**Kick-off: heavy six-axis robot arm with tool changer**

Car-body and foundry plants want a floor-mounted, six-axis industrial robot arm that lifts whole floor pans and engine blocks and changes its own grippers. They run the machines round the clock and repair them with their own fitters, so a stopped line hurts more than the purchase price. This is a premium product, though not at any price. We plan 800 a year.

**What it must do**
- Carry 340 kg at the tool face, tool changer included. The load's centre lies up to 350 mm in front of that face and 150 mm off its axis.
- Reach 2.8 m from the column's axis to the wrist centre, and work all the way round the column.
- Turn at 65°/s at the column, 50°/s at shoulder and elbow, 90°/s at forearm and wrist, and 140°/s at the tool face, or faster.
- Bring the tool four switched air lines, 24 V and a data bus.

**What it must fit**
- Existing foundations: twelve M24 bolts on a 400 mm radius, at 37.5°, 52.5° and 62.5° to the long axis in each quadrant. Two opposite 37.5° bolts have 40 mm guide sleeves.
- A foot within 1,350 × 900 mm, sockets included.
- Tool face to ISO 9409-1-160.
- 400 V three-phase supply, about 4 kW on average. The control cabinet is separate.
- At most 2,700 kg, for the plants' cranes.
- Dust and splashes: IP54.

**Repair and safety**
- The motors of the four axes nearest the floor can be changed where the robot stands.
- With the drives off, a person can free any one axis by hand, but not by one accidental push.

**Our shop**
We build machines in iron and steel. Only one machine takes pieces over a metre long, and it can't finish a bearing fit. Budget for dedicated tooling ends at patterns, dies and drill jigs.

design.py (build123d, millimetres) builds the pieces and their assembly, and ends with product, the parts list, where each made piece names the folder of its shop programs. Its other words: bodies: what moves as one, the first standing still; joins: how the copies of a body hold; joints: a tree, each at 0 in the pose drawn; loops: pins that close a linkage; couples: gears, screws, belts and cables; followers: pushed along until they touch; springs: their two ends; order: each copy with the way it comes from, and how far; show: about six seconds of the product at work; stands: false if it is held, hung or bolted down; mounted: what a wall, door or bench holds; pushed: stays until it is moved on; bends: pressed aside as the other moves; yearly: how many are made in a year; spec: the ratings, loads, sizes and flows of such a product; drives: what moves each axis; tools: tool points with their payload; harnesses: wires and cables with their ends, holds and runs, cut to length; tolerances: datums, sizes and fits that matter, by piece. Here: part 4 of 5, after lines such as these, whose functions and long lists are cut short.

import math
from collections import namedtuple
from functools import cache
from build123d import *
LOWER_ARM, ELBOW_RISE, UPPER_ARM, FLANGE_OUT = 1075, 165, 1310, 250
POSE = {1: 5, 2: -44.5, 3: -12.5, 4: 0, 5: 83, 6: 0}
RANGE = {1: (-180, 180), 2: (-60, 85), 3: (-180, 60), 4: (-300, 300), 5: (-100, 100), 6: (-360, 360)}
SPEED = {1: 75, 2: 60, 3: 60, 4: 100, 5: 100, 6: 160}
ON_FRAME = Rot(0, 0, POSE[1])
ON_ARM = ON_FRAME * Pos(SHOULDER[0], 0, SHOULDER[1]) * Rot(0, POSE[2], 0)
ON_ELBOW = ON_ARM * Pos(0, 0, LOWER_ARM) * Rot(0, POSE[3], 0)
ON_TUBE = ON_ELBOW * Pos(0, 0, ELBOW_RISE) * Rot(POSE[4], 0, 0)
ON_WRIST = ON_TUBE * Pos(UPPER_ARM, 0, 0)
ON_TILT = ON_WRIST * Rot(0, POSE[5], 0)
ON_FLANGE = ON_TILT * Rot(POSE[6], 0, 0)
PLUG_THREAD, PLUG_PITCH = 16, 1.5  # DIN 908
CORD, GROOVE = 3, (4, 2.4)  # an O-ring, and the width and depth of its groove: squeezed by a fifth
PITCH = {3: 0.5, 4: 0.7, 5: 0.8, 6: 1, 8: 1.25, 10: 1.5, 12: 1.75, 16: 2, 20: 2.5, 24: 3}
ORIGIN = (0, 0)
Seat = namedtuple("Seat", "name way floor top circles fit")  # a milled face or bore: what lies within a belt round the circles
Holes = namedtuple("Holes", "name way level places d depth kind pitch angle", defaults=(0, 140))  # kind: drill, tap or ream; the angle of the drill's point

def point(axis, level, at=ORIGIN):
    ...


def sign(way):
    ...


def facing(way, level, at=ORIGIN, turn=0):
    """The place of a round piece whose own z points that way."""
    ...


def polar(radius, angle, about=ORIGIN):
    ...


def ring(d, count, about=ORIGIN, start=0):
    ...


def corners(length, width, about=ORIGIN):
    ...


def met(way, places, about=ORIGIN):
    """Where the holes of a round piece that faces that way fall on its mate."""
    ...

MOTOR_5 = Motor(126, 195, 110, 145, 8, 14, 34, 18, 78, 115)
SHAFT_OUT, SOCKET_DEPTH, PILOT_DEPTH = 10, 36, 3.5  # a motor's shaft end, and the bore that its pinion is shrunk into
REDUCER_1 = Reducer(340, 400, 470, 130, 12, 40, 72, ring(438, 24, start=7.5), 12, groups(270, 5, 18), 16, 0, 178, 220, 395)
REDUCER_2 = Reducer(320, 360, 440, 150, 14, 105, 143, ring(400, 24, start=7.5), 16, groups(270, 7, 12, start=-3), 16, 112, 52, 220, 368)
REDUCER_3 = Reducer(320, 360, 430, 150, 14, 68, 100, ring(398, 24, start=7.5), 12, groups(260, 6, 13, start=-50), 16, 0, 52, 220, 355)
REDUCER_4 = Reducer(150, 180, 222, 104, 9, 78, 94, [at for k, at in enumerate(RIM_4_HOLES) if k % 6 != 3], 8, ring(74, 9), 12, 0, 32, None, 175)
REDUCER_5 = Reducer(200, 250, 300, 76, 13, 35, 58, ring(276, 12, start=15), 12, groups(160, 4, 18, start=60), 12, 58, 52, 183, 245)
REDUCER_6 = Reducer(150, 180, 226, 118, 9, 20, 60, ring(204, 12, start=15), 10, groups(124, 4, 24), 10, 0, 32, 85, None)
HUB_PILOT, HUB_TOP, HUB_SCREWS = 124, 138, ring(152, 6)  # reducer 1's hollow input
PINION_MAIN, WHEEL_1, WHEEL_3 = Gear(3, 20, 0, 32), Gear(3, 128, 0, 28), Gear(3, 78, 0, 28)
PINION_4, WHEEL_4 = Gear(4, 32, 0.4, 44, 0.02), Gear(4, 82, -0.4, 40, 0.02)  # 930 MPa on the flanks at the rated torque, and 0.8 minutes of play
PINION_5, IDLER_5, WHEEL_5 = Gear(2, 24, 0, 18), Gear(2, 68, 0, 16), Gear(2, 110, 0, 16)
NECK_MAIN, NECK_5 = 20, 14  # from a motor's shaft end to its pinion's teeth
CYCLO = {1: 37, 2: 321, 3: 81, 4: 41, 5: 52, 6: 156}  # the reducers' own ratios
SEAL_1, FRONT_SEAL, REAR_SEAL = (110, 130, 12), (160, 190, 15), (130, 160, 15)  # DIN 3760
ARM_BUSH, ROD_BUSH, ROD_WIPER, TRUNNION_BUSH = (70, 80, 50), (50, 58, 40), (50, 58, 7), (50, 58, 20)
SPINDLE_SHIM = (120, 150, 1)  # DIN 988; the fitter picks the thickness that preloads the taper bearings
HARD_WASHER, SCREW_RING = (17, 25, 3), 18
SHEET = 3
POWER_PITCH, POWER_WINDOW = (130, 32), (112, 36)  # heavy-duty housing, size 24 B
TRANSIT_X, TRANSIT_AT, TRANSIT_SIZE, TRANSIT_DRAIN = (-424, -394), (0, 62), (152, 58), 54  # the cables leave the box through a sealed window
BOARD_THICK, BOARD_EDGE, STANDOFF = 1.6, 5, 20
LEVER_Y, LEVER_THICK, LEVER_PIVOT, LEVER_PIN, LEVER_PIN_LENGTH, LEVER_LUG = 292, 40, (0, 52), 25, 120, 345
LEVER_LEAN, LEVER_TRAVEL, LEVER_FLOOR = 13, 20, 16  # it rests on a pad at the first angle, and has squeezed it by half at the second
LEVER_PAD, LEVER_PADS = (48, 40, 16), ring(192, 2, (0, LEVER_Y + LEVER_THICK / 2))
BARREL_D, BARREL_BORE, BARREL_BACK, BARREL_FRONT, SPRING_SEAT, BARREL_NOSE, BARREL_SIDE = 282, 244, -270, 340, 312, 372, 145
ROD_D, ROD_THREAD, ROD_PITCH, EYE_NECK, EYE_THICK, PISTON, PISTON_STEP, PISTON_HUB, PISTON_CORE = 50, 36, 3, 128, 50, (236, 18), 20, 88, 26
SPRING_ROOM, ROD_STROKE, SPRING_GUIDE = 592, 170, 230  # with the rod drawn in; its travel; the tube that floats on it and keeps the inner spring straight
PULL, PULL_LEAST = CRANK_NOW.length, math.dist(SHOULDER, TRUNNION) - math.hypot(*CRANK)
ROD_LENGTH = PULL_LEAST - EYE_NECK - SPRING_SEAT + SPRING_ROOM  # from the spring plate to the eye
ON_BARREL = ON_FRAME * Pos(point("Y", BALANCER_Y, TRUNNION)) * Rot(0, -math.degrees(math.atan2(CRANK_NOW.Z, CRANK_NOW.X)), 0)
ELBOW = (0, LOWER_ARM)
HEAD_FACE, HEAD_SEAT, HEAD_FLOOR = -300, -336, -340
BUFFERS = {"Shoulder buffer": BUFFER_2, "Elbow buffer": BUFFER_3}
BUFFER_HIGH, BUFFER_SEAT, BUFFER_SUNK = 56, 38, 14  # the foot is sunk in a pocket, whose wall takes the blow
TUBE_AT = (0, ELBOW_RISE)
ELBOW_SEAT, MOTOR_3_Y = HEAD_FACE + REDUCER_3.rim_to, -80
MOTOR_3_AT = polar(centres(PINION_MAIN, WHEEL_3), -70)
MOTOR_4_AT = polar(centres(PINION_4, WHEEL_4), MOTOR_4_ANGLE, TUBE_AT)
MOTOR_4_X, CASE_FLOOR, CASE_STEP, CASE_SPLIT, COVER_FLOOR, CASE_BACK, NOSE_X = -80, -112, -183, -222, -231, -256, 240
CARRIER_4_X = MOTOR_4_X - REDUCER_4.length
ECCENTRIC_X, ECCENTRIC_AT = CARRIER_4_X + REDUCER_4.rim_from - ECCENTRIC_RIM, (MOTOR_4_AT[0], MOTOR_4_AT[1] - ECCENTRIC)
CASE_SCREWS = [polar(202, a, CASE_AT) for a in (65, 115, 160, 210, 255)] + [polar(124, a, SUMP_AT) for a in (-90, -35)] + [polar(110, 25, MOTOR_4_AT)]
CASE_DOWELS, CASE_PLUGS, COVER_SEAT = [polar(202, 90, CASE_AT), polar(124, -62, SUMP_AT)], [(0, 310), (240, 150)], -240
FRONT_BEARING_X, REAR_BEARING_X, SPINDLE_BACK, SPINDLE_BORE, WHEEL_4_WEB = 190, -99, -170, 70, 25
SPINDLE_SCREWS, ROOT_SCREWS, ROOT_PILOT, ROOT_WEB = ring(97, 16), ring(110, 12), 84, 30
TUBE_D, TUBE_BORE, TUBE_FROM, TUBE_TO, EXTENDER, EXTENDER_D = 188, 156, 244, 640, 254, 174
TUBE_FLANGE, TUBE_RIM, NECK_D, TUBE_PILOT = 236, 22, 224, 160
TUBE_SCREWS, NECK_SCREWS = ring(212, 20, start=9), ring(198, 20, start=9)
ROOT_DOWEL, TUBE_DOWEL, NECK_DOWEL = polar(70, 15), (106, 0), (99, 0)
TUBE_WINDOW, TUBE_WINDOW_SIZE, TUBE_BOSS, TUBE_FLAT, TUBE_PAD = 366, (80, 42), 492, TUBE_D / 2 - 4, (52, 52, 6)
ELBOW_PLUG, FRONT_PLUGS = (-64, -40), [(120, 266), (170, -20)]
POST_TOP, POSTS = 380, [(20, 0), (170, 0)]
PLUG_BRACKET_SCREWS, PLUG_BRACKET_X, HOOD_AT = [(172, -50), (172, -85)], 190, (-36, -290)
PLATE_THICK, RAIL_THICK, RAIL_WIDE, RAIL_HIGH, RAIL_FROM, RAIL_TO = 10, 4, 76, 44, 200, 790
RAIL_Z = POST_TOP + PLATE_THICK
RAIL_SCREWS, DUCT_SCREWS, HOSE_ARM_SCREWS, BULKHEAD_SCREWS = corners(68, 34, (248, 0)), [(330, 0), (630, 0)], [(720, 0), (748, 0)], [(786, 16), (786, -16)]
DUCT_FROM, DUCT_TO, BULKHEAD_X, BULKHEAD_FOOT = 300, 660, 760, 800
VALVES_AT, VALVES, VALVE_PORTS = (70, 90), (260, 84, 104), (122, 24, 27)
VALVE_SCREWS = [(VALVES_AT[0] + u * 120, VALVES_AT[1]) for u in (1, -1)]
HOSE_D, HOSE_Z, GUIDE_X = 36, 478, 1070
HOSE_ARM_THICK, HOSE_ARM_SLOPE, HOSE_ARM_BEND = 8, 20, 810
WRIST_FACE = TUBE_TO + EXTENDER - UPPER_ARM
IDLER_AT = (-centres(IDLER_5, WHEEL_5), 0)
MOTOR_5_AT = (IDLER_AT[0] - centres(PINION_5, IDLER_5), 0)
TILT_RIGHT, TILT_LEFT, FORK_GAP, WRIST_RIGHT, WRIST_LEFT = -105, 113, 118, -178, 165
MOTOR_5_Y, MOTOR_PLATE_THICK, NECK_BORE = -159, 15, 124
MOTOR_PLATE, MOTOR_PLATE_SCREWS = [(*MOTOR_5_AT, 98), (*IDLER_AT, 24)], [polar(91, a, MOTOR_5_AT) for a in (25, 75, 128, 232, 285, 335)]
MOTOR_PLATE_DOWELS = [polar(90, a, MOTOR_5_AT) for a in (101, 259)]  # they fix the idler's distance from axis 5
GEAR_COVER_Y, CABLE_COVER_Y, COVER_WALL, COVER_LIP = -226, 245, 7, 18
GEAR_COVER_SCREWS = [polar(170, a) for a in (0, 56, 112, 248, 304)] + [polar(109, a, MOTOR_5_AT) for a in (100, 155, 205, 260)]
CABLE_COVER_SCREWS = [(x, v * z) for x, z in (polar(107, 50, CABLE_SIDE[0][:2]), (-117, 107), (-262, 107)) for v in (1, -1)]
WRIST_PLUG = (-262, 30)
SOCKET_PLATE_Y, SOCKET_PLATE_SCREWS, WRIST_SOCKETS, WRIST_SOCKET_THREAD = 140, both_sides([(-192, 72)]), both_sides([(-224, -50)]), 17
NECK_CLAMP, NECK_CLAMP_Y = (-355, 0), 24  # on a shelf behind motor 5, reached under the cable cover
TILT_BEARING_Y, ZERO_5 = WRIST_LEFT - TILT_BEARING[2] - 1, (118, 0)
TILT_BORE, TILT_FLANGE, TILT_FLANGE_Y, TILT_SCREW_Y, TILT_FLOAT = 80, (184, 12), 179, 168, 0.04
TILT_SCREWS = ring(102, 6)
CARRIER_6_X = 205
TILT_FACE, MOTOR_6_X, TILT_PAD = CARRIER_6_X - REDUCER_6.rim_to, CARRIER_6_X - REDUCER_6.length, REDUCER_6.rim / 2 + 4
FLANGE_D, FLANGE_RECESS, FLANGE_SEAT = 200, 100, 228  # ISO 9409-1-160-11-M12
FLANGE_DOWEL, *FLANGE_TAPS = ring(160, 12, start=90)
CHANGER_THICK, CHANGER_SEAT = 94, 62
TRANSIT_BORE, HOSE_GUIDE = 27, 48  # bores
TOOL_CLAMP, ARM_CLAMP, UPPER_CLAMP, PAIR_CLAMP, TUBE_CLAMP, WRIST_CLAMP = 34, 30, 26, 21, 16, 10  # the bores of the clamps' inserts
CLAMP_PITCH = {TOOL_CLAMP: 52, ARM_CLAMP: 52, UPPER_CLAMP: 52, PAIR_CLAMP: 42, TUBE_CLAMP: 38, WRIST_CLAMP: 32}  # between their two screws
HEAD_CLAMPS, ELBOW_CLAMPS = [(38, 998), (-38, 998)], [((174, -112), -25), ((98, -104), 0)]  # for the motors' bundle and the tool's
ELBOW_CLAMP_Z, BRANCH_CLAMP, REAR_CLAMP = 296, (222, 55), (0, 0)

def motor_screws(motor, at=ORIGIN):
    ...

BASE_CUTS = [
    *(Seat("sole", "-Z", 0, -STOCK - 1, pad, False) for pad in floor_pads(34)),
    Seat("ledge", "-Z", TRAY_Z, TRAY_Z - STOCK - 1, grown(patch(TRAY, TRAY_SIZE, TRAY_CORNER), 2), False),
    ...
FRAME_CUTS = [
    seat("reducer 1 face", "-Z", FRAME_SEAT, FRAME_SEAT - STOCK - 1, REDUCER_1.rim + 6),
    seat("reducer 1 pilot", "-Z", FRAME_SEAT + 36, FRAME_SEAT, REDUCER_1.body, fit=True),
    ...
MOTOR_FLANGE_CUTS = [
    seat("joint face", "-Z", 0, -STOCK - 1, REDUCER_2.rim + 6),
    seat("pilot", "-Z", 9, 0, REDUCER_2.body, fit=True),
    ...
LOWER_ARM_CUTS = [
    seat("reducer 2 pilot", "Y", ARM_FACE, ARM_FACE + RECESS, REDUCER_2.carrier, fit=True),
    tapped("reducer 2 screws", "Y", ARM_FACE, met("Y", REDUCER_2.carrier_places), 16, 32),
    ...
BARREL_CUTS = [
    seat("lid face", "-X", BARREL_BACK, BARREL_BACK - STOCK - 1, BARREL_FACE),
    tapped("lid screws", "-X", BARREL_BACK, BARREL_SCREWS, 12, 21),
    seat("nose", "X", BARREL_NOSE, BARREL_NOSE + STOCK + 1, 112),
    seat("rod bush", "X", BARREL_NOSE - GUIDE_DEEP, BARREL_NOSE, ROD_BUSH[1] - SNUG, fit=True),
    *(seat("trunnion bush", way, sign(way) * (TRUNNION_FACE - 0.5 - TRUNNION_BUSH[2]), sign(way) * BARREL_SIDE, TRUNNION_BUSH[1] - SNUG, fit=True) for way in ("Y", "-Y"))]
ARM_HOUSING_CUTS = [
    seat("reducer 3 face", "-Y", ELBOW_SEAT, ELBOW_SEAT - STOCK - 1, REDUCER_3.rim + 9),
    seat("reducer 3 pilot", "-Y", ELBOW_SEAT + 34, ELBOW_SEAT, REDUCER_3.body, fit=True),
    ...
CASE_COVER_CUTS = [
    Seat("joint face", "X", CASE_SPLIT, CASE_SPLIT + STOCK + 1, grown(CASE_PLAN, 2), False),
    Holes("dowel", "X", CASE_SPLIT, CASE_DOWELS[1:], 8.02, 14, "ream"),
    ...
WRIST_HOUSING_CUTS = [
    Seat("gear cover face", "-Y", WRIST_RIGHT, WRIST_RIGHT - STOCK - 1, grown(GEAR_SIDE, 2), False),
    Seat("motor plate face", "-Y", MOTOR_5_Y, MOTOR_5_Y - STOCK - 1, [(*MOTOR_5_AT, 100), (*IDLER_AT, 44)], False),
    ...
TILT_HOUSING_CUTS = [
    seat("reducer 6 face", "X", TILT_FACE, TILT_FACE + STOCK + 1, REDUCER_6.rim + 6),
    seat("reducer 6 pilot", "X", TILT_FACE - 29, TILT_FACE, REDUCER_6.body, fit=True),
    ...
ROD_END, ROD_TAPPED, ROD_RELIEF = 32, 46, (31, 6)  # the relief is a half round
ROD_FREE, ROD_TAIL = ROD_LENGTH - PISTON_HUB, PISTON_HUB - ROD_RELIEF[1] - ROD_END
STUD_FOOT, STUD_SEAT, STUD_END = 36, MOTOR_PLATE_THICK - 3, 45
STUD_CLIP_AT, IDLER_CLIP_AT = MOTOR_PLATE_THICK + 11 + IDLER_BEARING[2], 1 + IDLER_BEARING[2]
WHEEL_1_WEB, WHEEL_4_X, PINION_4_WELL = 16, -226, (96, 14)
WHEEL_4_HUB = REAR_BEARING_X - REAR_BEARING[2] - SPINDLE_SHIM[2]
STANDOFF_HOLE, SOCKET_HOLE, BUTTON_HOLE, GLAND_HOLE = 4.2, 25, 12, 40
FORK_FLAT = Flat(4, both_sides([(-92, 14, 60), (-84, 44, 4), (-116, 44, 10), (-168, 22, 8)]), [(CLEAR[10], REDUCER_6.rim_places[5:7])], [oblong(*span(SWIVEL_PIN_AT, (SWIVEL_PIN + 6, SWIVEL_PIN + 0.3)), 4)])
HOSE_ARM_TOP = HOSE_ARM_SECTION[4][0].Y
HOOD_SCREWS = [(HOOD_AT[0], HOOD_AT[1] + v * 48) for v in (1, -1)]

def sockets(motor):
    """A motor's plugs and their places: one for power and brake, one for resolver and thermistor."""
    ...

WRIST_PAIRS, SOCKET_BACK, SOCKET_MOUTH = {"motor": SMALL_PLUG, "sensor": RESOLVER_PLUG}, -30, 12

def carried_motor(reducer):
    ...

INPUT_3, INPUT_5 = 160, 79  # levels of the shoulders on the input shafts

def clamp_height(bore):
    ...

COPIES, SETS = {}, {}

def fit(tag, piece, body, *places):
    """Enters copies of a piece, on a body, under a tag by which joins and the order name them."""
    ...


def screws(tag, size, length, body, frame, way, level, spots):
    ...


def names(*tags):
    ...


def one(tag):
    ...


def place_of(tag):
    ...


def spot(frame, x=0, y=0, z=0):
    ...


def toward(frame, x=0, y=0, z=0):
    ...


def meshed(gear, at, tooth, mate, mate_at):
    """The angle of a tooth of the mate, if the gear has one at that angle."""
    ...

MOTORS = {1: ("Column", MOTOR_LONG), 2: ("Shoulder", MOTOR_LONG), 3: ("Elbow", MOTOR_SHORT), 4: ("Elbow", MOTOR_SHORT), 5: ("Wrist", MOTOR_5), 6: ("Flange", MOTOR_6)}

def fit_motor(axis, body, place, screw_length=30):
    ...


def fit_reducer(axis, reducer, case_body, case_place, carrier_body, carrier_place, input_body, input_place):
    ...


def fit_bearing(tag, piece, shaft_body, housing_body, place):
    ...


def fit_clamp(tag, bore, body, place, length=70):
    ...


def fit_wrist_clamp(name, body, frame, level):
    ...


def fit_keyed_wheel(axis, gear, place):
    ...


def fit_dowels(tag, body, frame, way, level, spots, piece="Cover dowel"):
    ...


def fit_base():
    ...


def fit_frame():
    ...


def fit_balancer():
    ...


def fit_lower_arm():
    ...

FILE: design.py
def fit_elbow():
    at, body, seat_3 = ON_ELBOW, "arm housing", facing("Y", HEAD_FACE)
    fit("arm housing", "Arm housing", body, at)
    fit_reducer(3, REDUCER_3, body, at * seat_3, "lower arm", ON_ARM * facing("Y", HEAD_FACE, ELBOW), "input 3", at * seat_3)
    screws("case 3 screws", 12, 55, body, at, "-Y", HEAD_FACE + REDUCER_3.rim_from, REDUCER_3.rim_places)
    fit_keyed_wheel(3, WHEEL_3, at * facing("Y", HEAD_FACE + INPUT_3))
    fit_motor(3, body, at * facing("Y", MOTOR_3_Y, MOTOR_3_AT))
    fit("pinion 3", "Main pinion", "rotor 3", at * facing("Y", MOTOR_3_Y - SHAFT_OUT - NECK_MAIN - PINION_MAIN.width, MOTOR_3_AT, -meshed(WHEEL_3, ORIGIN, 0, PINION_MAIN, MOTOR_3_AT)))
    fit("elbow plug", "Oil plug", body, at * facing("Y", MOTOR_3_Y - 6, ELBOW_PLUG))
    motor_4, pinion = at * facing("X", MOTOR_4_X, MOTOR_4_AT, -90), at * facing("X", CARRIER_4_X - PINION_4.width, MOTOR_4_AT, meshed(WHEEL_4, TUBE_AT, POSE[4], PINION_4, MOTOR_4_AT))
    fit("eccentric ring", "Eccentric ring", body, at * facing("X", ECCENTRIC_X, ECCENTRIC_AT))
    fit_reducer(4, REDUCER_4, body, at * facing("X", CARRIER_4_X, MOTOR_4_AT), "pinion 4", pinion * Pos(0, 0, PINION_4.width), "rotor 4", motor_4)
    screws("case 4 screws", 8, 40, body, at, "X", CARRIER_4_X + REDUCER_4.rim_to, met("X", REDUCER_4.rim_places, ECCENTRIC_AT))
    fit_motor(4, body, motor_4)
    fit("pinion 4", "Axis 4 pinion", "pinion 4", pinion)
    screws("pinion 4 screws", 12, 50, "pinion 4", pinion, "-Z", PINION_4_WELL[1], REDUCER_4.carrier_places)
    fit_bearing("front bearing", "Front bearing", "upper arm", body, at * facing("X", FRONT_BEARING_X, TUBE_AT))
    fit_bearing("rear bearing", "Rear bearing", "upper arm", body, at * facing("-X", REAR_BEARING_X, TUBE_AT))
    fit("front seal", "Front seal", body, at * facing("-X", NOSE_X, TUBE_AT))
    fit("rear seal", "Rear seal", body, at * facing("X", CASE_BACK, TUBE_AT))
    fit("case cover", "Gear case cover", body, at)
    fit_dowels("case dowels", body, at, "-X", CASE_SPLIT, CASE_DOWELS)
    screws("case cover screws", 10, 35, body, at, "-X", COVER_SEAT, CASE_SCREWS)
    fit("case plugs", "Oil plug", body, *(at * facing("-X", CASE_BACK + 2, where) for where in CASE_PLUGS))
    fit("front plugs", "Oil plug", body, *(at * facing("X", MOTOR_4_X - 8, where) for where in FRONT_PLUGS))
    for tag, bore, clamp in zip(("elbow clamp", "tool elbow clamp"), (UPPER_CLAMP, TOOL_CLAMP), ELBOW_CLAMPS):
        fit_clamp(tag, bore, body, at * facing("Z", ELBOW_CLAMP_Z, *clamp))
    fit_clamp("rear clamp", TUBE_CLAMP, body, at * facing("-X", CASE_BACK, REAR_CLAMP, 180))


def fit_process_equipment():
    at, body, floor = ON_ELBOW, "arm housing", RAIL_Z + RAIL_THICK
    fit("plug bracket", "Plug bracket", body, at)
    screws("plug bracket screws", 8, 16, body, at, "Y", MOTOR_3_Y + 4, PLUG_BRACKET_SCREWS)
    fit("user connector", "User connector", body, at * facing("X", PLUG_BRACKET_X, HOOD_AT))
    screws("user connector screws", 4, 12, body, at, "-X", PLUG_BRACKET_X - 4, HOOD_SCREWS)
    fit("valve plate", "Valve plate", body, at * Pos(0, 0, POST_TOP))
    screws("valve plate screws", 12, 30, body, at, "Z", RAIL_Z, POSTS)
    fit_clamp("branch clamp", UPPER_CLAMP, body, at * facing("-Z", POST_TOP, BRANCH_CLAMP, 180), 60)
    fit("valves", "Valve block", body, at * facing("Z", RAIL_Z, VALVES_AT))
    screws("valve screws", 8, 20, body, at, "Z", RAIL_Z + 10, VALVE_SCREWS)
    fit("rail", "Hose rail", body, at * Pos(0, 0, RAIL_Z))
    screws("rail screws", 8, 12, body, at, "Z", floor, RAIL_SCREWS)
    fit("hose carrier", "Hose carrier", body, at * Pos(0, 0, floor))
    screws("hose carrier screws", 8, 20, body, at, "-Z", RAIL_Z, DUCT_SCREWS)
    fit("hose arm", "Hose arm", body, at * Pos(0, 0, floor))
    screws("hose arm screws", 8, 12, body, at, "-Z", RAIL_Z, HOSE_ARM_SCREWS)
    fit("bulkhead", "Hose bulkhead", body, at * Pos(0, 0, floor + HOSE_ARM_THICK))
    screws("bulkhead screws", 8, 10, body, at, "Z", floor + HOSE_ARM_THICK + RAIL_THICK, BULKHEAD_SCREWS)
    fit("gland", "Hose gland", body, at * facing("X", BULKHEAD_X + RAIL_THICK, (0, HOSE_Z)))
    fit("gland nut", "Gland nut", body, at * facing("-X", BULKHEAD_X, (0, HOSE_Z)))
    fit("hose guide", "Hose guide", body, at * Pos(GUIDE_X, 0, floor + HOSE_ARM_TOP))
    screws("hose guide screw", 8, 25, body, at, "-Z", floor + HOSE_ARM_TOP - HOSE_ARM_THICK, [(GUIDE_X, 0)])
    face = ON_FLANGE * facing("X", FLANGE_OUT)
    fit("tool dowel", "Tool dowel", "tool flange", face * facing("Z", -14, FLANGE_DOWEL))
    fit("changer", "Tool changer", "tool flange", face)
    fit("changer", "Swivel housing", "tilt housing", ON_TILT * facing("X", FLANGE_OUT))
    screws("changer screws", 12, 80, "tool flange", face, "Z", CHANGER_SEAT, FLANGE_TAPS[::2])


def fit_upper_arm():
    at, body = ON_TUBE, "upper arm"
    fit("spindle", "Axis 4 spindle", body, at * facing("X", 0))
    fit("spindle shim", "Spindle shim", body, at * facing("X", WHEEL_4_HUB))
    fit("wheel 4", "Axis 4 gear", body, at * facing("X", WHEEL_4_X))
    screws("wheel 4 screws", 12, 55, body, at, "-X", SPINDLE_BACK - WHEEL_4_WEB, SPINDLE_SCREWS)
    fit("tube", "Arm tube", body, at * facing("X", TUBE_FROM))
    screws("root screws", 16, 70, body, at, "X", TUBE_FROM + ROOT_WEB, ROOT_SCREWS)
    fit_dowels("root dowel", body, at, "X", TUBE_FROM, [ROOT_DOWEL])
    fit_dowels("tube dowel", body, at, "-X", TUBE_TO, [TUBE_DOWEL])
    fit("tube pad", "Tube pad", body, at * facing("-Y", -TUBE_FLAT, (TUBE_BOSS, 0)))
    screws("tube pad screw", 8, 16, body, place_of("tube pad"), "Z", TUBE_PAD[2], [ORIGIN])
    fit("extender", "Arm extender", body, at * facing("X", TUBE_TO))
    screws("tube screws", 12, 40, body, at, "-X", TUBE_TO - TUBE_RIM, TUBE_SCREWS)
    at = ON_WRIST
    screws("neck screws", 12, 40, body, at, "-X", WRIST_FACE - TUBE_RIM, NECK_SCREWS)
    fit("wrist housing", "Wrist housing", body, at)
    fit_dowels("neck dowel", body, at, "-X", WRIST_FACE, [NECK_DOWEL])
    fit_dowels("plate dowels", body, at, "-Y", MOTOR_5_Y, MOTOR_PLATE_DOWELS, "Plate dowel")
    fit_clamp("neck clamp", TUBE_CLAMP, body, at * facing("Y", NECK_CLAMP_Y, NECK_CLAMP, -90))
    seat_5, plate_ = facing("-Y", TILT_RIGHT), at * facing("-Y", MOTOR_5_Y)
    fit_reducer(5, REDUCER_5, body, at * seat_5, "tilt housing", ON_TILT * seat_5, "input 5", at * seat_5)
    screws("case 5 screws", 12, 40, body, at, "-Y", TILT_RIGHT - REDUCER_5.rim_to, REDUCER_5.rim_places)
    fit_keyed_wheel(5, WHEEL_5, at * facing("-Y", TILT_RIGHT - INPUT_5))
    fit("motor plate", "Motor plate", body, plate_)
    screws("motor plate screws", 6, 30, body, plate_, "Z", MOTOR_PLATE_THICK, MOTOR_PLATE_SCREWS)
    fit_motor(5, body, at * facing("Y", MOTOR_5_Y, MOTOR_5_AT), 25)
    idler_turn = meshed(WHEEL_5, ORIGIN, 0, IDLER_5, IDLER_AT)
    fit("stud", "Idler stud", body, plate_ * Pos(*IDLER_AT))
    screws("stud screw", 10, 45, body, plate_, "Z", STUD_END, [IDLER_AT])
    fit_bearing("idler bearing", "Idler bearing", body, "idler", at * facing("-Y", TILT_RIGHT - INPUT_5 - 1, IDLER_AT))
    fit("idler", "Idler gear", "idler", at * facing("-Y", TILT_RIGHT - INPUT_5, IDLER_AT, idler_turn))
    fit("idler clip", "Idler circlip", "idler", place_of("idler") * Pos(0, 0, IDLER_CLIP_AT))
    fit("stud clip", "Stud circlip", body, place_of("stud") * Pos(0, 0, STUD_CLIP_AT))
    fit("pinion 5", "Axis 5 pinion", "rotor 5", at * facing("Y", MOTOR_5_Y - SHAFT_OUT - NECK_5 - PINION_5.width, MOTOR_5_AT, -meshed(IDLER_5, IDLER_AT, idler_turn, PINION_5, MOTOR_5_AT)))
    fit_bearing("tilt bearing", "Tilt bearing", "tilt housing", body, at * facing("Y", TILT_BEARING_Y))
    fit("gear cover", "Wrist gear cover", body, at)
    screws("gear cover screws", 6, 30, body, at, "-Y", WRIST_RIGHT - COVER_LIP, GEAR_COVER_SCREWS)
    fit("wrist plug", "Oil plug", body, at * facing("-Y", GEAR_COVER_Y + 4, WRIST_PLUG))
    fit("cable cover", "Wrist cable cover", body, at)
    screws("cable cover screws", 6, 30, body, at, "Y", WRIST_LEFT + COVER_LIP, CABLE_COVER_SCREWS)
    fit_wrist_clamp("wrist", body, at, WRIST_LEFT)
    fit("socket plate", "Wrist socket plate", body, at * facing("Y", SOCKET_PLATE_Y))
    screws("socket plate screws", 6, 16, body, at, "Y", SOCKET_PLATE_Y + SHEET, SOCKET_PLATE_SCREWS)
    for name, where in zip(WRIST_PAIRS, WRIST_SOCKETS):
        fit("wrist sockets", f"Wrist {name} socket", body, at * facing("Y", SOCKET_PLATE_Y, where))
        fit("wrist socket nuts", "Wrist socket nut", body, at * facing("Y", SOCKET_PLATE_Y + SHEET, where))


def fit_hand():
    at, body, seat_6 = ON_TILT, "tilt housing", facing("-X", CARRIER_6_X)
    fit("tilt housing", "Tilt housing", body, at)
    screws("carrier 5 screws", 12, 80, body, at, "-Y", TILT_RIGHT - REDUCER_5.through, REDUCER_5.carrier_places)
    fit("tilt trunnion", "Tilt trunnion", body, at * facing("Y", 0))
    screws("tilt trunnion screws", 8, 70, body, at, "Y", TILT_SCREW_Y, TILT_SCREWS)
    fit_wrist_clamp("tilt", body, at, TILT_FLANGE_Y)
    fit_reducer(6, REDUCER_6, body, at * seat_6, "tool flange", ON_FLANGE * seat_6, "rotor 6", at * facing("-X", MOTOR_6_X))
    rim, (_, forked) = CARRIER_6_X - REDUCER_6.rim_from, FORK_FLAT.holes[0]
    fit("fork", "Swivel fork", body, at * facing("X", rim))
    for where in REDUCER_6.rim_places:
        screws("case 6 screws", 10, 60, body, at, "X", rim + FORK_FLAT.thick * (where in forked), [where])
    fit_motor(6, body, at * facing("-X", MOTOR_6_X), 25)
    fit("tool flange", "Tool flange", "tool flange", ON_FLANGE * facing("X", 0))
    screws("carrier 6 screws", 10, 40, "tool flange", ON_FLANGE, "X", FLANGE_SEAT, REDUCER_6.carrier_places)
    fit("hand plug", "Oil plug", "tool flange", ON_FLANGE * facing("X", FLANGE_OUT - 9))


for fit_link in (fit_base, fit_frame, fit_balancer, fit_lower_arm, fit_elbow, fit_upper_arm, fit_hand, fit_process_equipment):
    fit_link()

# ================================================================ parts list
ORANGE, BLACK = "#e8641e paint", "#17171a paint"
IRON, ALLOY, MILD, C45, TOUGH, CASE_STEEL, BRONZE = "ductile iron", "aluminium A356", "mild steel S235", "steel C45", "alloy steel 42CrMo4", "case-hardening steel 16MnCr5", "phosphor bronze"
MADE = [(IRON, ORANGE, ["Base", "Frame", "Motor flange", "Lower arm", "Balancer barrel", "Balancer lid", "Arm housing", "Gear case cover", "Arm tube", "Arm extender", "Wrist housing", "Tilt housing"]),
        (IRON, "steel", ["Axis 4 spindle", "Spring plate"]),
        (ALLOY, ORANGE, ["Wrist gear cover", "Wrist cable cover"]),
        (CASE_STEEL, "steel", ["Main pinion", "Axis 4 pinion", "Axis 5 pinion", "Axis 1 gear", "Axis 3 gear", "Axis 4 gear", "Axis 5 gear", "Idler gear"]),
        (TOUGH, "blackened steel", ["Trunnion", "Crank pin", "Tool flange"]),
        (TOUGH, "chrome", ["Balancer rod"]),
        (TOUGH, ORANGE, ["Support shaft", "Rod eye"]),
        (C45, "steel", ["End cap", "Idler stud", "Tilt trunnion", "Motor plate", "Cable sleeve", "Eccentric ring"]),
        (MILD, "zinc steel", ["Base cover", "Connector plate", "Bottom plate", "Stop lever", "Frame bracket", "Wrist socket plate"]),
        (MILD, "#5a5552 paint", ["Window cover"]),
        (MILD, ORANGE, ["Valve plate", "Hose rail", "Hose arm", "Hose bulkhead", "Plug bracket"]),
        (MILD, BLACK, ["Cable guard", "Swivel fork", "Tube pad"]),
        (BRONZE, "bronze", ["Arm bush"]),
        ("acetal (POM)", "black plastic", ["Pin spacer", "Spring guide"]),
        ("foam", "black rubber", ["Cover gasket", "Connector gasket", "Bottom gasket"]),
        ("spring steel", "blackened steel", ["Outer spring", "Middle spring", "Inner spring"]),
        ("FR4", "green plastic", ["Measuring board", "Brake release board"])]
PIECES = {name: {"folder": name.lower().replace(" ", "_"), "material": material, "finish": finish} for material, finish, group in MADE for name in group}


def threads(size, spots, start, end, male=False, pitch=None):
    return [{"male": male, "d": size, "pitch": pitch or PITCH[size], "from": [*at, start], "to": [*at, end]} for at in spots]


def buy(piece, name, finish, grams, material="steel", tapped_holes=None):
    PIECES[piece] = {"bought": name, "finish": finish, "material": material, "grams": grams, **({"threads": tapped_holes} if tapped_holes else {})}


PIECES["Balancer rod"]["threads"] = [thread for start in (ROD_TAIL, ROD_LENGTH + ROD_RELIEF[1]) for thread in threads(ROD_THREAD, [ORIGIN], start, start + ROD_END, True, ROD_PITCH)]
PIECES["Spring plate"]["threads"] = threads(ROD_THREAD, [ORIGIN], PISTON_HUB, PISTON_HUB - ROD_TAPPED, pitch=ROD_PITCH)
PIECES["Rod eye"]["threads"] = [{"male": False, "d": ROD_THREAD, "pitch": ROD_PITCH, "from": [-EYE_NECK, 0, EYE_THICK / 2], "to": [ROD_TAPPED - EYE_NECK, 0, EYE_THICK / 2]}]
PIECES.update({piece: {"bought": piece.replace("Screw", "ISO4762"), "finish": ORANGE if piece[7:9] in ("10", "12", "16") and piece != "Screw M12x80" or piece == "Screw M8x40" else "blackened steel"} for piece in COPIES if piece.startswith("Screw")})
PIECES.update({"Standoff": {"bought": f"STANDOFF M3x{STANDOFF}"}, "Cover dowel": {"bought": "ISO2338 8x20"}, "Plate dowel": {"bought": "ISO2338 6x20"}, "Tool dowel": {"bought": "ISO2338 12x40"}})

# Continuous torque at standstill, peak and brake torque in N m; rated kW, rated and top rpm; the grams of housing with stator, rotor and brake.
# At the axes' top speeds the motors turn at 2960, 3210, 3160, 1750, 3970 and 4160 rpm
MOTOR_DATA = {"Column": (40, 110, 70, 9, 3000, 3300, 21800, 8500, 1500), "Shoulder": (40, 110, 100, 9, 3000, 3300, 21800, 8500, 1500), "Elbow": (38, 95, 50, 8, 3000, 3300, 17200, 6200, 1400), "Wrist": (15, 42, 24, 4.2, 4000, 4500, 7900, 2800, 800), "Flange": (11.5, 28, 16, 3.3, 4000, 4500, 4800, 1900, 600)}
for kind, motor in dict(MOTORS.values()).items():
    rated, peak, brake, power, rpm, top_rpm, *grams = MOTOR_DATA[kind]
    name = f"AC servo motor {motor.square} square, 400 V, {power} kW at {rpm} rpm, {top_rpm} rpm at most, {rated} N m continuous at standstill, {peak} N m peak, with resolver, thermistor and 24 V brake {brake} N m"
    buy(f"{kind} motor", name, ORANGE, grams[0], tapped_holes=threads(motor.screw, motor_screws(motor), 0, motor.flange) if motor is MOTOR_5 else None)
    buy(f"{kind} motor rotor", name, "steel", grams[1])
    buy(f"{kind} motor brake", name, "blackened steel", grams[2])
    buy(f"{kind} motor resolver", name, "copper", 250)

# Rated torque in N m, and the grams of case, carrier and input
REDUCER_DATA = {1: (REDUCER_1, 4900, 44000, 54000, 11000), 2: (REDUCER_2, 9000, 36000, 76000, 1200), 3: (REDUCER_3, 9000, 34000, 76000, 2400), 4: (REDUCER_4, 1200, 8500, 9500, 600), 5: (REDUCER_5, 2750, 12000, 14000, 1200), 6: (REDUCER_6, 1500, 10500, 10500, 400)}
for axis, (reducer, rated, *grams) in REDUCER_DATA.items():
    name = f"cycloidal reducer {reducer.rim} across, ratio {CYCLO[axis]}, {rated} N m rated, {5 * rated} N m in an emergency stop, with angular contact main bearings and output seal"
    end, motor = {3: INPUT_3 + WHEEL_3.width - 1, 5: INPUT_5 + WHEEL_5.width - 1}.get(axis), carried_motor(reducer)
    buy(f"Reducer {axis} case", name, ORANGE, grams[0], tapped_holes=motor and threads(motor.screw, motor_screws(motor), reducer.length, reducer.length - 18))
    buy(f"Reducer {axis} carrier", name, "steel", grams[1], tapped_holes=None if reducer.through else threads(reducer.carrier_screw, reducer.carrier_places, 0, 34))
    buy(f"Reducer {axis} input", name, "steel", grams[2], tapped_holes=threads(10, HUB_SCREWS, HUB_TOP, HUB_TOP - 24) if axis == 1 else end and threads(10, [ORIGIN], end, end - 34))
for piece in (piece for piece in COPIES if piece.startswith("O-ring")):
    buy(piece, f"{piece} x {CORD}, NBR 70", "black rubber", round(int(piece.split()[1]) / 36, 1), "rubber NBR")

for piece, name, grams in (("Front bearing", "taper roller bearing 32928, 140 x 190 x 32", 2600), ("Rear bearing", "taper roller bearing 32924, 120 x 165 x 29", 1800), ("Eye bearing", "spherical plain bearing GE 60, 60 x 90 x 44, steel on PTFE fabric, sealed", 1000),
                           ("Tilt bearing", "ball bearing 61924-2RS C3, 120 x 165 x 22", 1150), ("Idler bearing", "ball bearing 6204, 20 x 47 x 14", 110)):
    buy(piece + " inner ring", name, "steel", round(0.35 * grams))
    buy(piece + " outer ring", name, "steel", round(0.65 * grams))
for piece, size in (("Sleeve seal", SEAL_1), ("Front seal", FRONT_SEAL), ("Rear seal", REAR_SEAL)):
    buy(piece, "radial shaft seal DIN 3760 {} x {} x {}, FKM".format(*size), "black rubber", 90, "rubber FKM")
for bore, pitch in CLAMP_PITCH.items():
    buy(f"Cable clamp {bore}", f"two-part cable clamp block with steel sleeves and an insert of bore {bore}", "black plastic", 2 * pitch, "PA6")
buy("Motor plug", "M23 power plug, 8 pins: 4 of 28 A and 630 V, 4 for the brake, quick lock", "nickel", 130, "zinc")
buy("Wrist motor plug", "M17 power plug, 7 pins, 14 A, 630 V, quick lock", "nickel", 60, "zinc")
buy("Resolver plug", "M12 plug, 8 pins, screened, push-pull", "nickel", 25, "zinc")
for piece, name, grams in (("Wrist motor socket", "M17 panel socket, 7 pins, 14 A, 630 V, mounted from behind", 45), ("Wrist sensor socket", "M12 panel socket, 8 pins, screened, mounted from behind", 30)):
    buy(piece, name, "nickel", grams, "zinc", threads(WRIST_SOCKET_THREAD, [ORIGIN], 0, SOCKET_MOUTH, True, 1))
buy("Wrist socket nut", "lock nut M17 x 1", "nickel", 4, "brass", threads(WRIST_SOCKET_THREAD, [ORIGIN], 0, 4, pitch=1))
for piece, size, grams in (("Trunnion bush", TRUNNION_BUSH, 26), ("Rod bush", ROD_BUSH, 52)):
    buy(piece, "filament-wound plain bearing with PTFE liner, {} x {} x {}, 140 MPa dynamic".format(*size), "black plastic", grams, "phenolic laminate")
buy("Rod wiper", "press-in rod wiper seal with steel case, {} x {} x {}".format(*ROD_WIPER), "black rubber", 14, "rubber NBR")
buy("Release button", "sealed push button 12 mm with guard collar, IP67, momentary, 28 V DC 5 A", "black plastic", 8, "PA6", threads(BUTTON_HOLE, [ORIGIN], 0, -12, True, 0.75))
buy("Button nut", "lock nut M12 x 0.75", "nickel", 2, "brass", threads(BUTTON_HOLE, [ORIGIN], 0, 4, pitch=0.75))
buy("Cable transit", "split cable transit {} x {}, expanding, with an insert for each cable, IP65".format(*TRANSIT_SIZE), "black rubber", 320, "rubber EPDM")
buy("Hose gland", "conduit gland M40 x 1.5", "black plastic", 60, "PA6", threads(GLAND_HOLE, [ORIGIN], 0, -14, True, 1.5))
buy("Gland nut", "lock nut M40 x 1.5", "nickel", 25, "brass", threads(GLAND_HOLE, [ORIGIN], 0, 6, pitch=1.5))
buy("Oil plug", "screw plug DIN 908 M16 x 1.5 with bonded seal", ORANGE, 22, tapped_holes=threads(PLUG_THREAD, [ORIGIN], 0, -12, True, PLUG_PITCH))
buy("Hardened washer", "hardened washer for M16 of class 12.9, 45 HRC, {} x {} x {}".format(*HARD_WASHER), "blackened steel", 6)
buy("Spindle shim", "shim ring DIN 988 {} x {} x {}".format(*SPINDLE_SHIM), "steel", 50)
buy("Stud circlip", "circlip DIN 471 20 x 1.2", "blackened steel", 1, "spring steel")
buy("Idler circlip", "circlip DIN 472 47 x 1.75", "blackened steel", 6, "spring steel")
buy("Shaft circlip", "circlip DIN 471 70 x 2.5", "blackened steel", 22, "spring steel")
buy("Pin circlip", "circlip DIN 472 62 x 2", "blackened steel", 11, "spring steel")
buy("Eye circlip", "circlip DIN 472 90 x 3", "blackened steel", 33, "spring steel")
for piece in ("Idler circlip", "Shaft circlip", "Pin circlip", "Eye circlip"):
    PIECES[piece]["flexible"] = True
buy("Grease nipple", "grease nipple M12 with cone head", "zinc steel", 12, tapped_holes=threads(12, [ORIGIN], 0, -12, True))
buy("Drain elbow", "swivel elbow M16 x 1.5 with seal, for 10 mm hose", "nickel", 50, "brass", threads(PLUG_THREAD, [ORIGIN], 0, -12, True, PLUG_PITCH))
for (piece, buffer), grams in zip(BUFFERS.items(), (2200, 850)):
    buy(piece, f"stop buffer, polyurethane 72 Shore D cast on a steel core and foot, {buffer.wide} x {BUFFER_HIGH}, {buffer.sweep} degrees on R{buffer.radius}", ORANGE, grams)
buy("Lever pad", "buffer pad of cellular polyurethane, {} x {} x {}".format(*LEVER_PAD), "black rubber", 16, "foam")
buy("Lever pin", f"hardened dowel pin with puller thread ISO 8735 {LEVER_PIN} x {LEVER_PIN_LENGTH}", "steel", 420)
buy("Backup battery", "lithium battery pack 3.6 V 17 Ah, primary, with fuse and blocking diode", "black plastic", 140, "ABS")
buy("Power socket", "heavy-duty bulkhead socket, size 24 B, six modules: four of 4 x 40 A and 830 V, one of 8 x 16 A and 500 V, one for 24 V; earthed frame with screen clamps", "grey paint", 480, "aluminium", threads(4, corners(*POWER_PITCH), 0, 10))
buy("Signal socket", "M23 panel socket, 12 pins", "nickel", 70, "brass", threads(SOCKET_HOLE, [ORIGIN], 0, -16, True, 1.5))
buy("Bulkhead union", "push-in bulkhead union for 10 mm hose", "nickel", 70, "brass", threads(SOCKET_HOLE, [ORIGIN], 0, -16, True, 1.5))
buy("Drain coupling", "self-sealing bulkhead coupling for 10 mm hose", "nickel", 90, "brass", threads(SOCKET_HOLE, [ORIGIN], 0, -16, True, 1.5))
buy("Socket nut", "lock nut M25 x 1.5", "nickel", 10, "brass", threads(SOCKET_HOLE, [ORIGIN], 0, 4, pitch=1.5))
buy("User connector", "heavy-duty connector, size 10 B, hood with top entry on its housing with rear gland", "grey paint", 420, "aluminium", threads(4, ring(96, 2, start=90), 0, 10))
buy("Valve block", "pneumatic valve terminal, six 3/2 valves, pressure switch, bus node, 24 V 10 W, 10 bar", "black plastic", 2600, "aluminium")
buy("Hose carrier", "hose duct 58 x 64 x 360 with lid and strain reliefs", "black plastic", 700, "PA6", threads(8, DUCT_SCREWS, 0, 19))
buy("Hose guide", f"hose guide ring, bore {HOSE_GUIDE}", "black plastic", 70, "PA6", threads(8, [ORIGIN], 0, 19))
for piece, grams in (("Tool changer", 11000), ("Swivel housing", 2200)):
    buy(piece, "swivel tool changer, robot side, 350 kg, six air channels with push-in fittings for 6 mm hose, slip ring of six ways, lock held by a spring, sensors for locked and open", BLACK, grams, "aluminium")


DOWEL_ZONE, LINE_ZONE = 0.06, 0.04


def held(cuts, face, bore, zone=0.09, in_line=None):
    """Every pilot, bearing seat, seal bore and dowel hole is held to H7, and its axis to a zone of this diameter from the named face and bore.

    That keeps the gears' centres. Dowel holes take a closer zone, and the far side of a joint, which is finished in line with the named bore in one holding, the closest."""
    a, b = (next(f for f in cuts if f.name == name) for name in (face, bore))
    (*centre, radius), bores = a.circles[0], [f for f in cuts if isinstance(f, Seat) and f.fit]
    middles = [(point(f.way, (f.floor + f.top) / 2, f.circles[0][:2]), 2 * f.circles[0][2], None if in_line and f is b else LINE_ZONE if f.name == in_line else zone) for f in bores]
    middles += [(point(f.way, f.level - sign(f.way) * 5, at), f.d, DOWEL_ZONE) for f in cuts if isinstance(f, Holes) and f.kind == "ream" and "dowel" in f.name for at in f.places]
    return {"general": "ISO 2768-mK", "datums": [list(point(a.way, a.floor, polar(radius - 10, 0, centre))), list(point(b.way, b.top - sign(b.way) * 3, polar(b.circles[0][2], 0, b.circles[0])))],
            "features": [{"at": list(at), "d": d, "size": "H7", "ra": 1.6, **({"position": within} if within else {})} for at, d, within in middles]}


TOLERANCES = {"Base": held(BASE_CUTS, "carrier pilot", "carrier pilot"), "Frame": held(FRAME_CUTS, "reducer 2 face", "reducer 2 pilot", 0.06, "shaft bore"), "Motor flange": held(MOTOR_FLANGE_CUTS, "joint face", "pilot"),
              "Lower arm": held(LOWER_ARM_CUTS, "reducer 2 pilot", "reducer 2 pilot", 0.06, "bush bore"), "Balancer barrel": held(BARREL_CUTS, "nose", "rod bush"), "Arm housing": held(ARM_HOUSING_CUTS, "nose", "front bearing"),
              "Gear case cover": held(CASE_COVER_CUTS, "seal bore", "seal bore"), "Wrist housing": held(WRIST_HOUSING_CUTS, "reducer 5 face", "reducer 5 pilot", in_line="tilt bearing"), "Tilt housing": held(TILT_HOUSING_CUTS, "reducer 6 face", "reducer 6 pilot")}

# ================================================================ joins, joints and drives
BODIES = {}
for copies in COPIES.values():
    for copy in copies:
        BODIES.setdefault(copy.body, []).append(copy.name)

# Screws are of class 12.9. Short ones and the balancer rod's threads get thread locker; those of reducer 5's case and of motor 5, whose holes run through
# from the oil, get thread sealant; the gear covers, the motor plate, the eccentric ring and gear 4's seat get flange sealant. Sealants, oil and grease aren't drawn
# The pivot pins are ground to a light fit and go in chilled; circlips keep them.
PRESSED = [("sleeve", "base"), ("lever pin", "base"), ("transit", "base"), ("measuring board standoffs", "tray"), ("brake board standoffs", "panel"), ("seal 1", "frame"), ("support shaft", "frame"), ("trunnions", "frame"), ("rod bushes", "barrel"), ("wiper", "barrel"),
           ("trunnion bushes", "barrel"), ("arm bush", "lower arm"), ("crank pin", "lower arm"), ("front seal", "arm housing"), ("rear seal", "case cover"), ("case dowels", "arm housing"), ("root dowel", "spindle"), ("tube dowel", "extender"),
           ("neck dowel", "wrist housing"), ("plate dowels", "wrist housing"), ("tool dowel", "tool flange"), *((f"plug {axis}", f"motor {axis}") for axis in MOTORS)]
IN_LINE = (2, 4, 6)  # these motors carry their reducer's input gear
JOINS = [[name, one(into), "press"] for tag, into in PRESSED for name in names(tag)] + [[pad, one("base"), "glue"] for pad in names("lever pads")]
# The pinions are chilled and slid into the motors' shafts, so that no force goes through the motors' bearings.
JOINS += [[names(f"reducer {axis}")[2] if axis in IN_LINE else one(f"pinion {axis}"), names(f"motor {axis}")[1], "press"] for axis in MOTORS]
for bearing, *mates in (("front bearing", "spindle", "arm housing"), ("rear bearing", "spindle", "arm housing"), ("eye bearing", None, "eye"), ("tilt bearing", "tilt trunnion", None), ("idler bearing", "stud", "idler")):
    JOINS += [[race, one(mate), "press"] for race, mate in zip(names(bearing), mates) if mate]


def hinge(name, on, moves, place, **more):
    return {"name": name, "type": "hinge", "on": on, "moves": moves, "at": spot(place), "axis": toward(place, z=1), **more}


def gears(follows, drive, follower, follower_gear, driver, driver_gear, turned_round=False):
    return {"follows": follows, "drive": drive, "ratio": (1 if turned_round else -1) * driver_gear.teeth / follower_gear.teeth, "between": [one(follower), one(driver)]}


LINKS = ["base", "frame", "lower arm", "arm housing", "upper arm", "tilt housing", "tool flange"]
AXES = {1: place_of("reducer 1"), 2: place_of("reducer 2"), 3: place_of("reducer 3"), 4: place_of("front bearing"), 5: ON_WRIST * facing("Y", 0), 6: ON_TILT * facing("X", CARRIER_6_X)}
JOINTS = [hinge(f"axis {axis}", LINKS[axis - 1], LINKS[axis], place, range=[end - POSE[axis] for end in RANGE[axis]]) for axis, place in AXES.items()]
JOINTS += [hinge(f"motor {axis}", SETS[f"motor {axis}"][0].body, f"rotor {axis}", place_of(f"motor {axis}")) for axis in MOTORS]
JOINTS += [hinge(f"input {axis}", SETS[f"reducer {axis}"][0].body, f"input {axis}", place_of(f"reducer {axis}")) for axis in (1, 3, 5)]
JOINTS += [hinge("pinion 4", "arm housing", "pinion 4", place_of("reducer 4")), hinge("idler", "upper arm", "idler", place_of("idler")),
           hinge("stop lever", "base", "stop lever", facing("Y", LEVER_Y, LEVER_PIVOT), range=[-LEVER_TRAVEL - LEVER_LEAN, LEVER_TRAVEL - LEVER_LEAN]),
           hinge("balancer swing", "frame", "balancer", ON_BARREL * facing("Y", 0)),
           {"name": "balancer stroke", "type": "slide", "on": "balancer", "moves": "balancer rod", "at": spot(ON_BARREL, BARREL_NOSE), "axis": toward(ON_BARREL, 1), "range": [round(PULL_LEAST - PULL - 1), round(PULL_LEAST - PULL + ROD_STROKE + 1)]}]
COUPLES = [{"follows": f"motor {axis}" if axis in IN_LINE else f"input {axis}", "drive": "pinion 4" if axis == 4 else f"axis {axis}", "ratio": ratio, "between": names(f"reducer {axis}")[:0:-1], "unit": True} for axis, ratio in CYCLO.items()]
COUPLES += [gears("motor 1", "input 1", "pinion 1", PINION_MAIN, "wheel 1", WHEEL_1), gears("motor 3", "input 3", "pinion 3", PINION_MAIN, "wheel 3", WHEEL_3),
            gears("pinion 4", "axis 4", "pinion 4", PINION_4, "wheel 4", WHEEL_4),
            gears("idler", "input 5", "idler", IDLER_5, "wheel 5", WHEEL_5), gears("motor 5", "idler", "pinion 5", PINION_5, "idler", IDLER_5, turned_round=True)]
# Rated and peak at the joint in N m: the lesser of what the motor gives through its gearing and what the reducer bears for its whole life.
# Axis 2 shares its load with the balancer, which gives 6100 at 30 degrees, 9000 at 45, 11600 at 60 and 14500 at 85. With the full payload held out level and its centre 360 beyond the flange,
# 7300 are left to the drive at full reach and 9500 at worst, near 30 degrees; axis 3 then holds 9200. Reducers 2 and 3 are rated at 15 rpm; at their axes' top speed of 10 rpm the same life allows 10160.
TORQUE = {1: (4900, 12000), 2: (9000, 22500), 3: (9000, 22500), 4: (2750, 5500), 5: (2750, 5500), 6: (1500, 3000)}
DRIVES = [{"joint": f"axis {axis}", "by": names(f"motor {axis}")[:2], "rated": rated, "peak": peak, "speed": SPEED[axis], "brake": True} for axis, (rated, peak) in TORQUE.items()]


# ================================================================ order of assembly
def put(tag, way=1, travel=150, only=slice(None)):
    """A step: the copies come from their own +z side (1), from their -z side (-1), or from a given direction."""
    copies = SETS[tag][only]
    return {"put": [copy.name for copy in copies], "from": way if isinstance(way, list) else toward(copies[0].place, z=way), "travel": travel}


def each(tag, way=1, travel=150):
    return [put(tag, way, travel, slice(k, k + 1)) for k in range(len(SETS[tag]))]


def puts(*tags):
    return [put(tag) for tag in tags]


def aside(name, steps, way, travel):
    return [{"group": name, "steps": [{"put": steps[0]["put"]}, *steps[1:]]}, {"put": ["@" + name], "from": way, "travel": travel}]


def sprung_on(tag):
    return {"put": names(tag), "in_place": "opened"}


def o_ring(axis):
    return sprung_on(f"reducer {axis} ring")


def motor_steps(axis):
    pinion = put(f"reducer {axis}", -1, 60, slice(2, 3)) if axis in IN_LINE else put(f"pinion {axis}", -1, 60)
    return [*aside(f"motor {axis}", [put(f"motor {axis}"), pinion, sprung_on(f"motor {axis} ring")], toward(place_of(f"motor {axis}"), z=1), 400), put(f"motor {axis} screws")]


def from_the_side(tag):
    """Screws that are laid in beside the arm's tube, and then go forward into their holes."""
    outward = [(ON_TUBE.inverse() * copy.place).position for copy in SETS[tag]]
    return [{"put": [copy.name], "path": [[45 * v for v in toward(ON_TUBE, -1)], [400 * v for v in toward(ON_TUBE, 0, at.Y, at.Z)]]} for copy, at in zip(SETS[tag], outward)]


def clamp_steps(tag):
    return puts(tag, tag + " screws")


UP, DOWN, LEFT, RIGHT = [0, 0, 1], [0, 0, -1], toward(ON_FRAME, y=1), toward(ON_FRAME, y=-1)
AHEAD, BEHIND, ABOVE = toward(ON_ELBOW, 1), toward(ON_ELBOW, -1), toward(ON_ELBOW, z=1)
FRAME_STEPS = [put("frame"), put("seal 1", 1, 250), *aside("reducer 1", [put("reducer 1"), o_ring(1), *puts("wheel 1", "wheel 1 screws")], DOWN, 250), put("case 1 screws")]
BASE_STEPS = [put("base"), put("sleeve", -1, 420), put("lever pads"), put("lever", UP), put("lever pin", -1), *aside("frame", FRAME_STEPS, UP, 300), put("carrier 1 screws", 1, 250), put("drain elbow", 1, 250), put("transit", [-1, 0, 0], 450), put("tray gasket", -1), put("panel gasket", -1),
              *aside("tray", [put("tray"), put("measuring board standoffs", -1), *puts("measuring board", "measuring board screws", "battery", "battery screws", "earth screw")], DOWN, 100), put("tray screws")]
PANEL_STEPS = [put("panel"), put("brake board standoffs", -1), *puts("buttons", "button nuts"), put("brake board", -1), *puts("brake board screws", "power socket", "power socket screws", "sockets", "socket nuts")]
BALANCER_STEPS = [put("barrel"), *each("rod bushes"), put("wiper"), *each("trunnion bushes"), *each("springs", -1, 600), *aside("rod", [put("rod"), put("spring plate", -1), put("spring guide", 1, 650)], toward(ON_BARREL, -1), 800),
                  *aside("eye", [*puts("eye", "eye bearing"), sprung_on("eye clip")], toward(ON_BARREL, 1), 100), *each("spacers"), *puts("lid", "lid screws", "lid plug")]
LOWER_ARM_STEPS = [put("lower arm"), put("arm plugs", 1, 300), put("arm bush", -1), put("screw rings"), put("guard", toward(ON_ARM, z=-1), 250), put("guard screws", 1, 250), *puts("buffers", "buffer screws"), put("shank clamp", 1, 350), put("shank clamp screws", 1, 350), put("arm earth screw", 1, 350), *clamp_steps("head clamp"), *clamp_steps("tool head clamp"),
                   *aside("balancer", BALANCER_STEPS, toward(ON_BARREL, -1), 400), put("crank pin", -1, 300), sprung_on("crank clip")]
ELBOW_STEPS = [put("arm housing"), put("front bearing"), put("front seal", -1), put("spindle", 1, 450), put("rear bearing"), put("spindle shim", -1), put("wheel 4", -1), put("wheel 4 screws"), put("eccentric ring", 1, 400),
               *aside("reducer 4", [put("reducer 4", only=slice(2)), o_ring(4), put("pinion 4", -1), put("pinion 4 screws")], AHEAD, 500), *puts("case 4 screws", "case dowels"), put("case cover", BEHIND), *puts("case cover screws", "case plugs"), put("rear seal", -1),
               *aside("reducer 3", [put("reducer 3"), o_ring(3), *puts("wheel 3", "cap 3", "cap 3 screw")], RIGHT, 200), *puts("case 3 screws", "elbow plug", "front plugs"), *motor_steps(3), *motor_steps(4),
               *puts("root dowel", "tube"), put("root screws", 1, 450), *puts("tube pad", "tube pad screw")]
HAND_STEPS = [put("reducer 6", only=slice(2)), o_ring(6), *motor_steps(6)]
MOTOR_PLATE_STEPS = [*puts("motor plate", "stud", "stud screw"), *motor_steps(5)]
WRIST_STEPS = [*puts("wrist housing", "neck dowel", "plate dowels"),
               *aside("tilt housing", [put("tilt housing"), *aside("drive 6", HAND_STEPS, toward(ON_TILT, 1), 300), *puts("fork", "case 6 screws", "tool flange", "carrier 6 screws", "hand plug")], toward(ON_WRIST, 1), 350),
               *aside("reducer 5", [put("reducer 5"), o_ring(5)], RIGHT, 150), *puts("case 5 screws", "carrier 5 screws", "plug 6"),
               *aside("tilt trunnion", [put("tilt trunnion"), put("tilt bearing", -1)], LEFT, 150), put("tilt trunnion screws"), *aside("motor plate", MOTOR_PLATE_STEPS, RIGHT, 300), put("motor plate screws"),
               *aside("idler", [*puts("idler", "idler bearing"), sprung_on("idler clip")], RIGHT, 100), sprung_on("stud clip"), *puts("wheel 5", "cap 5", "cap 5 screw"), put("gear cover", RIGHT), *puts("gear cover screws", "wrist plug"), *clamp_steps("tilt clamp"), *clamp_steps("wrist clamp"), *clamp_steps("neck clamp"), put("extender", -1), *from_the_side("neck screws"), put("tube dowel")]
RAIL_STEPS = puts("rail", "hose arm", "hose arm screws", "bulkhead", "bulkhead screws", "gland", "gland nut", "hose carrier", "hose carrier screws", "hose guide", "hose guide screw")
ORDER = [*aside("foot", BASE_STEPS, UP, 100), *puts("frame plug", "frame bracket", "frame bracket screw"), *clamp_steps("frame clamp"), *clamp_steps("motor clamp"), *motor_steps(1),
         *aside("lower arm", LOWER_ARM_STEPS, UP, 700), put("support shaft", -1, 200), *aside("reducer 2", [put("reducer 2", only=slice(2)), o_ring(2)], LEFT, 300), put("washers", 1, 250), put("carrier 2 screws", 1, 250), *each("trunnions", -1, 90), put("nipple"), sprung_on("shaft clip"), sprung_on("trunnion clips"),
         *puts("motor flange", "case 2 screws", "flange plugs"), *motor_steps(2),
         *aside("arm housing", ELBOW_STEPS, LEFT, 200), put("carrier 3 screws", 1, 250), *aside("wrist", WRIST_STEPS, AHEAD, 100), *from_the_side("tube screws"), *clamp_steps("elbow clamp"), *clamp_steps("tool elbow clamp"), *clamp_steps("rear clamp"),
         *aside("plug bracket", puts("plug bracket", "user connector", "user connector screws"), AHEAD, 150), put("plug bracket screws"),
         *aside("valve plate", [put("valve plate"), *clamp_steps("branch clamp")], ABOVE, 150), *puts("valve plate screws", "valves", "valve screws"),
         *aside("rail", RAIL_STEPS, ABOVE, 150), put("rail screws"), put("plug 5"),
         *aside("wrist sockets", [put("socket plate"), put("wrist sockets", -1), put("wrist socket nuts")], LEFT, 150), put("socket plate screws"), *(put(f"plug {axis}", 1, 20) for axis in (1, 2, 3, 4)),
         *aside("panel", PANEL_STEPS, [-1, 0, 0], 100), put("panel screws"), put("cable cover", LEFT), *puts("cable cover screws", "window", "window screws", "hatch gasket", "hatch", "hatch screws", "tool dowel", "changer", "changer screws")]


# ================================================================ wiring
# The controller stands in a cabinet of its own, with the fuses of every rail; its cables end at the connector plate.
#   400 V, three phases and earth for each motor: its drive unit -> its own module of the power socket, or one shared by motors 5 and 6 -> the motor's power plug. From the frame on, each motor has a round, screened
#     and jacketed cable with its brake's pair, on which the plug's gland seals. Only inside earthed castings, through the twist of axis 1 and round axis 5, do the cores lie loose in sleeves.
#   Earth: power socket -> each motor, and with it its link; -> the earth screws on the base's bottom plate and in the lower arm. The cables' screens end in their plugs' shells.
#   24 V, 5 A for the brakes: the brake contactor -> power socket -> brake release board (a diode, a clamp and a button each) -> two cores to the motor's power plug.
#   24 V, 0.3 A and RS-422: the axis computer -> signal socket -> measuring board -> each motor's resolver cable and plug, with its thermistor: a twisted pair for each winding.
#   3.6 V: the battery -> measuring board, which keeps the turn counts.
#   24 V, 2 A and bus: user socket -> user connector -> valve block -> process hose -> the swivel's slip ring -> the tool. The changer's own sensors report it locked or open by the same way.
#   Air, 6 bar: union -> valve block -> six lines in the process hose -> the swivel: two for the changer's lock, which a spring holds shut, and four for the tool.
#   The stop button, on the cabinet and its pendant, opens the drives' and the brakes' contactors: the brakes fall in.
MOTOR_CABLES = {1: (4, 14), 2: (4, 18), 3: (4, 18), 4: (4, 17), 5: (1.5, 10), 6: (1.5, 8)}  # mm2 and amps of the phases
JACKET_D, JACKET_END = {4: 10.5, 1.5: 7.5}, 35
MODULE_PITCH, POWER_MODULES = 14.7, {1: 2.5, 2: 1.5, 3: 0.5, 4: -0.5, 5: -1.25, 6: -1.75}  # the brakes' supply has the last module
# Every lead to the connector plate has a service loop, so that the plate is wired, and later opened, lying on its face 200 behind the base.
POWER_TAILS, BRAKE_TAILS, RESOLVER_TAILS = (115, 110, 105, 100, 100, 100), (105, 105, 110, 115, 120, 135), (370, 425, 425, 345, 295, 305)  # from the socket and the boards to where they gather
USER_LOOP = [[-650, 190, 125], [-560, 270, 135], [-490, 70, 90]]


def end(tag, at, out, by, only=0, **more):
    place = SETS[tag][only].place
    return {"on": names(tag)[only], "by": by, "at": spot(place, *at), "out": toward(place, *out), **more}


def module(place, **more):
    return end("power socket", (MODULE_PITCH * place, 0, -14), DOWN, "screw", row=UP, **more)


def motor_ends(axis):
    return {f"{name} {axis}": {**end(f"plug {axis}", (0, 0, plug.length), UP, plug.kind, k, drawn=names(f"plug {axis}")[k], keyed="lengths and numbered sleeves"), "on": one(f"motor {axis}")}
            for k, (name, (plug, _)) in enumerate(zip(("motor", "sensor"), sockets(MOTORS[axis][1])))}


def base_ends(axis):
    return {f"power {axis}": module(POWER_MODULES[axis], pitch=8),
            f"brake {axis}": {"board": one("brake board"), "ref": f"J{axis + 1}", "keyed": "lengths and numbered sleeves"},
            f"resolver {axis}": {"board": one("measuring board"), "ref": f"J{axis}", "keyed": "lengths and numbered sleeves"}}


def jackets(tag, bore):
    """Where the motor cables' jackets begin, just before a clamp on the frame."""
    return {"by": "strip", "body": "frame", "at": spot(place_of(tag), 0, -JACKET_END, clamp_height(bore) / 2), "along": toward(place_of(tag), y=1)}


def clamped(tag, bore):
    return {"by": one(tag), "at": spot(place_of(tag), z=clamp_height(bore) / 2), "along": toward(place_of(tag), y=1)}


def led(frame, *points):
    return [spot(frame, *at) for at in points]


def sleeved(*via):
    return {"via": list(via), "cover": "sleeve"}


def to_motor(hold, axis, lengths, points):
    return [[hold, lengths[0], *points, f"motor {axis}"], [hold, lengths[1], *points, f"sensor {axis}"]]


COLOURS = ["black", "brown", "grey", "blue", "white", "red", "yellow", "violet"]


def cable(kind, start, finish, cores, colours=COLOURS, **more):
    return {"kind": kind, "from": start, "to": finish, "cores": [[net, str(a), str(b), colour, amps] for (net, a, b, amps), colour in zip(cores, colours)], **more}


def motor_cores(axis):
    """Net, terminal in the base, size, colour and amps, in the order of the motor plug's pins."""
    size, amps = MOTOR_CABLES[axis]
    return [*((f"{phase}{axis}", f"power {axis}.{k + 1}", size, COLOURS[k], amps) for k, phase in enumerate("UVW")), (f"PE{axis}", f"power {axis}.4", size, "green-yellow", 0),
            (f"BRAKE{axis}", f"brake {axis}.1", 0.5, "white", 0.9), ("GND", f"brake {axis}.2", 0.5, "blue", 0.9)]


def jacket_of(axis):
    return "motor jackets" if axis < 3 else "arm jackets"


def motor_wires(axis):
    return [[net, start, f"{jacket_of(axis)}.{10 * axis + pin}", f"{mm2} mm2 {colour} PTFE flex 600 V", amps] for pin, (net, start, mm2, colour, amps) in enumerate(motor_cores(axis), 1)]


def motor_cable(axis):
    cores, (size, _) = motor_cores(axis), MOTOR_CABLES[axis]
    return cable(f"4x{size}+2x0.5 screened PTFE robot cable 600 V", jacket_of(axis), f"motor {axis if axis < 6 else 'pair'}",
                 [(net, 10 * axis + pin, pin, amps) for pin, (net, *_, amps) in enumerate(cores, 1)], [f"{colour} {mm2} mm2" for _, _, mm2, colour, _ in cores], d=JACKET_D[size])


def resolver_cores(axis):
    signals = [f"EXC{(axis + 2) // 3}", f"SIN{axis}", f"COS{axis}", f"PTC{axis - 1}", "GND", "VREF", "VREF", f"PTC{axis}"]  # pins 1 and 5 are a pair, 2 and 6, and so on
    return [(net, pin, pin, 0.04) for pin, net in enumerate(signals, 1)]


def resolver_cable(axis):
    return cable("8x0.14 screened twisted pair robot cable", f"resolver {axis}", f"sensor {axis if axis < 6 else 'pair'}", resolver_cores(axis))


USER_CABLE = "6x0.34 screened twisted pair robot cable"
USER_CORES = [(net, pin, pin, 2 if pin < 3 else 0.1) for pin, net in enumerate(("USER_24V", "USER_0V", "BUS_H", "BUS_L", "LOCKED", "UNLOCKED"), 1)]
ARM_HARNESS = {
    "name": "Arm", "after": one("plug 4"),
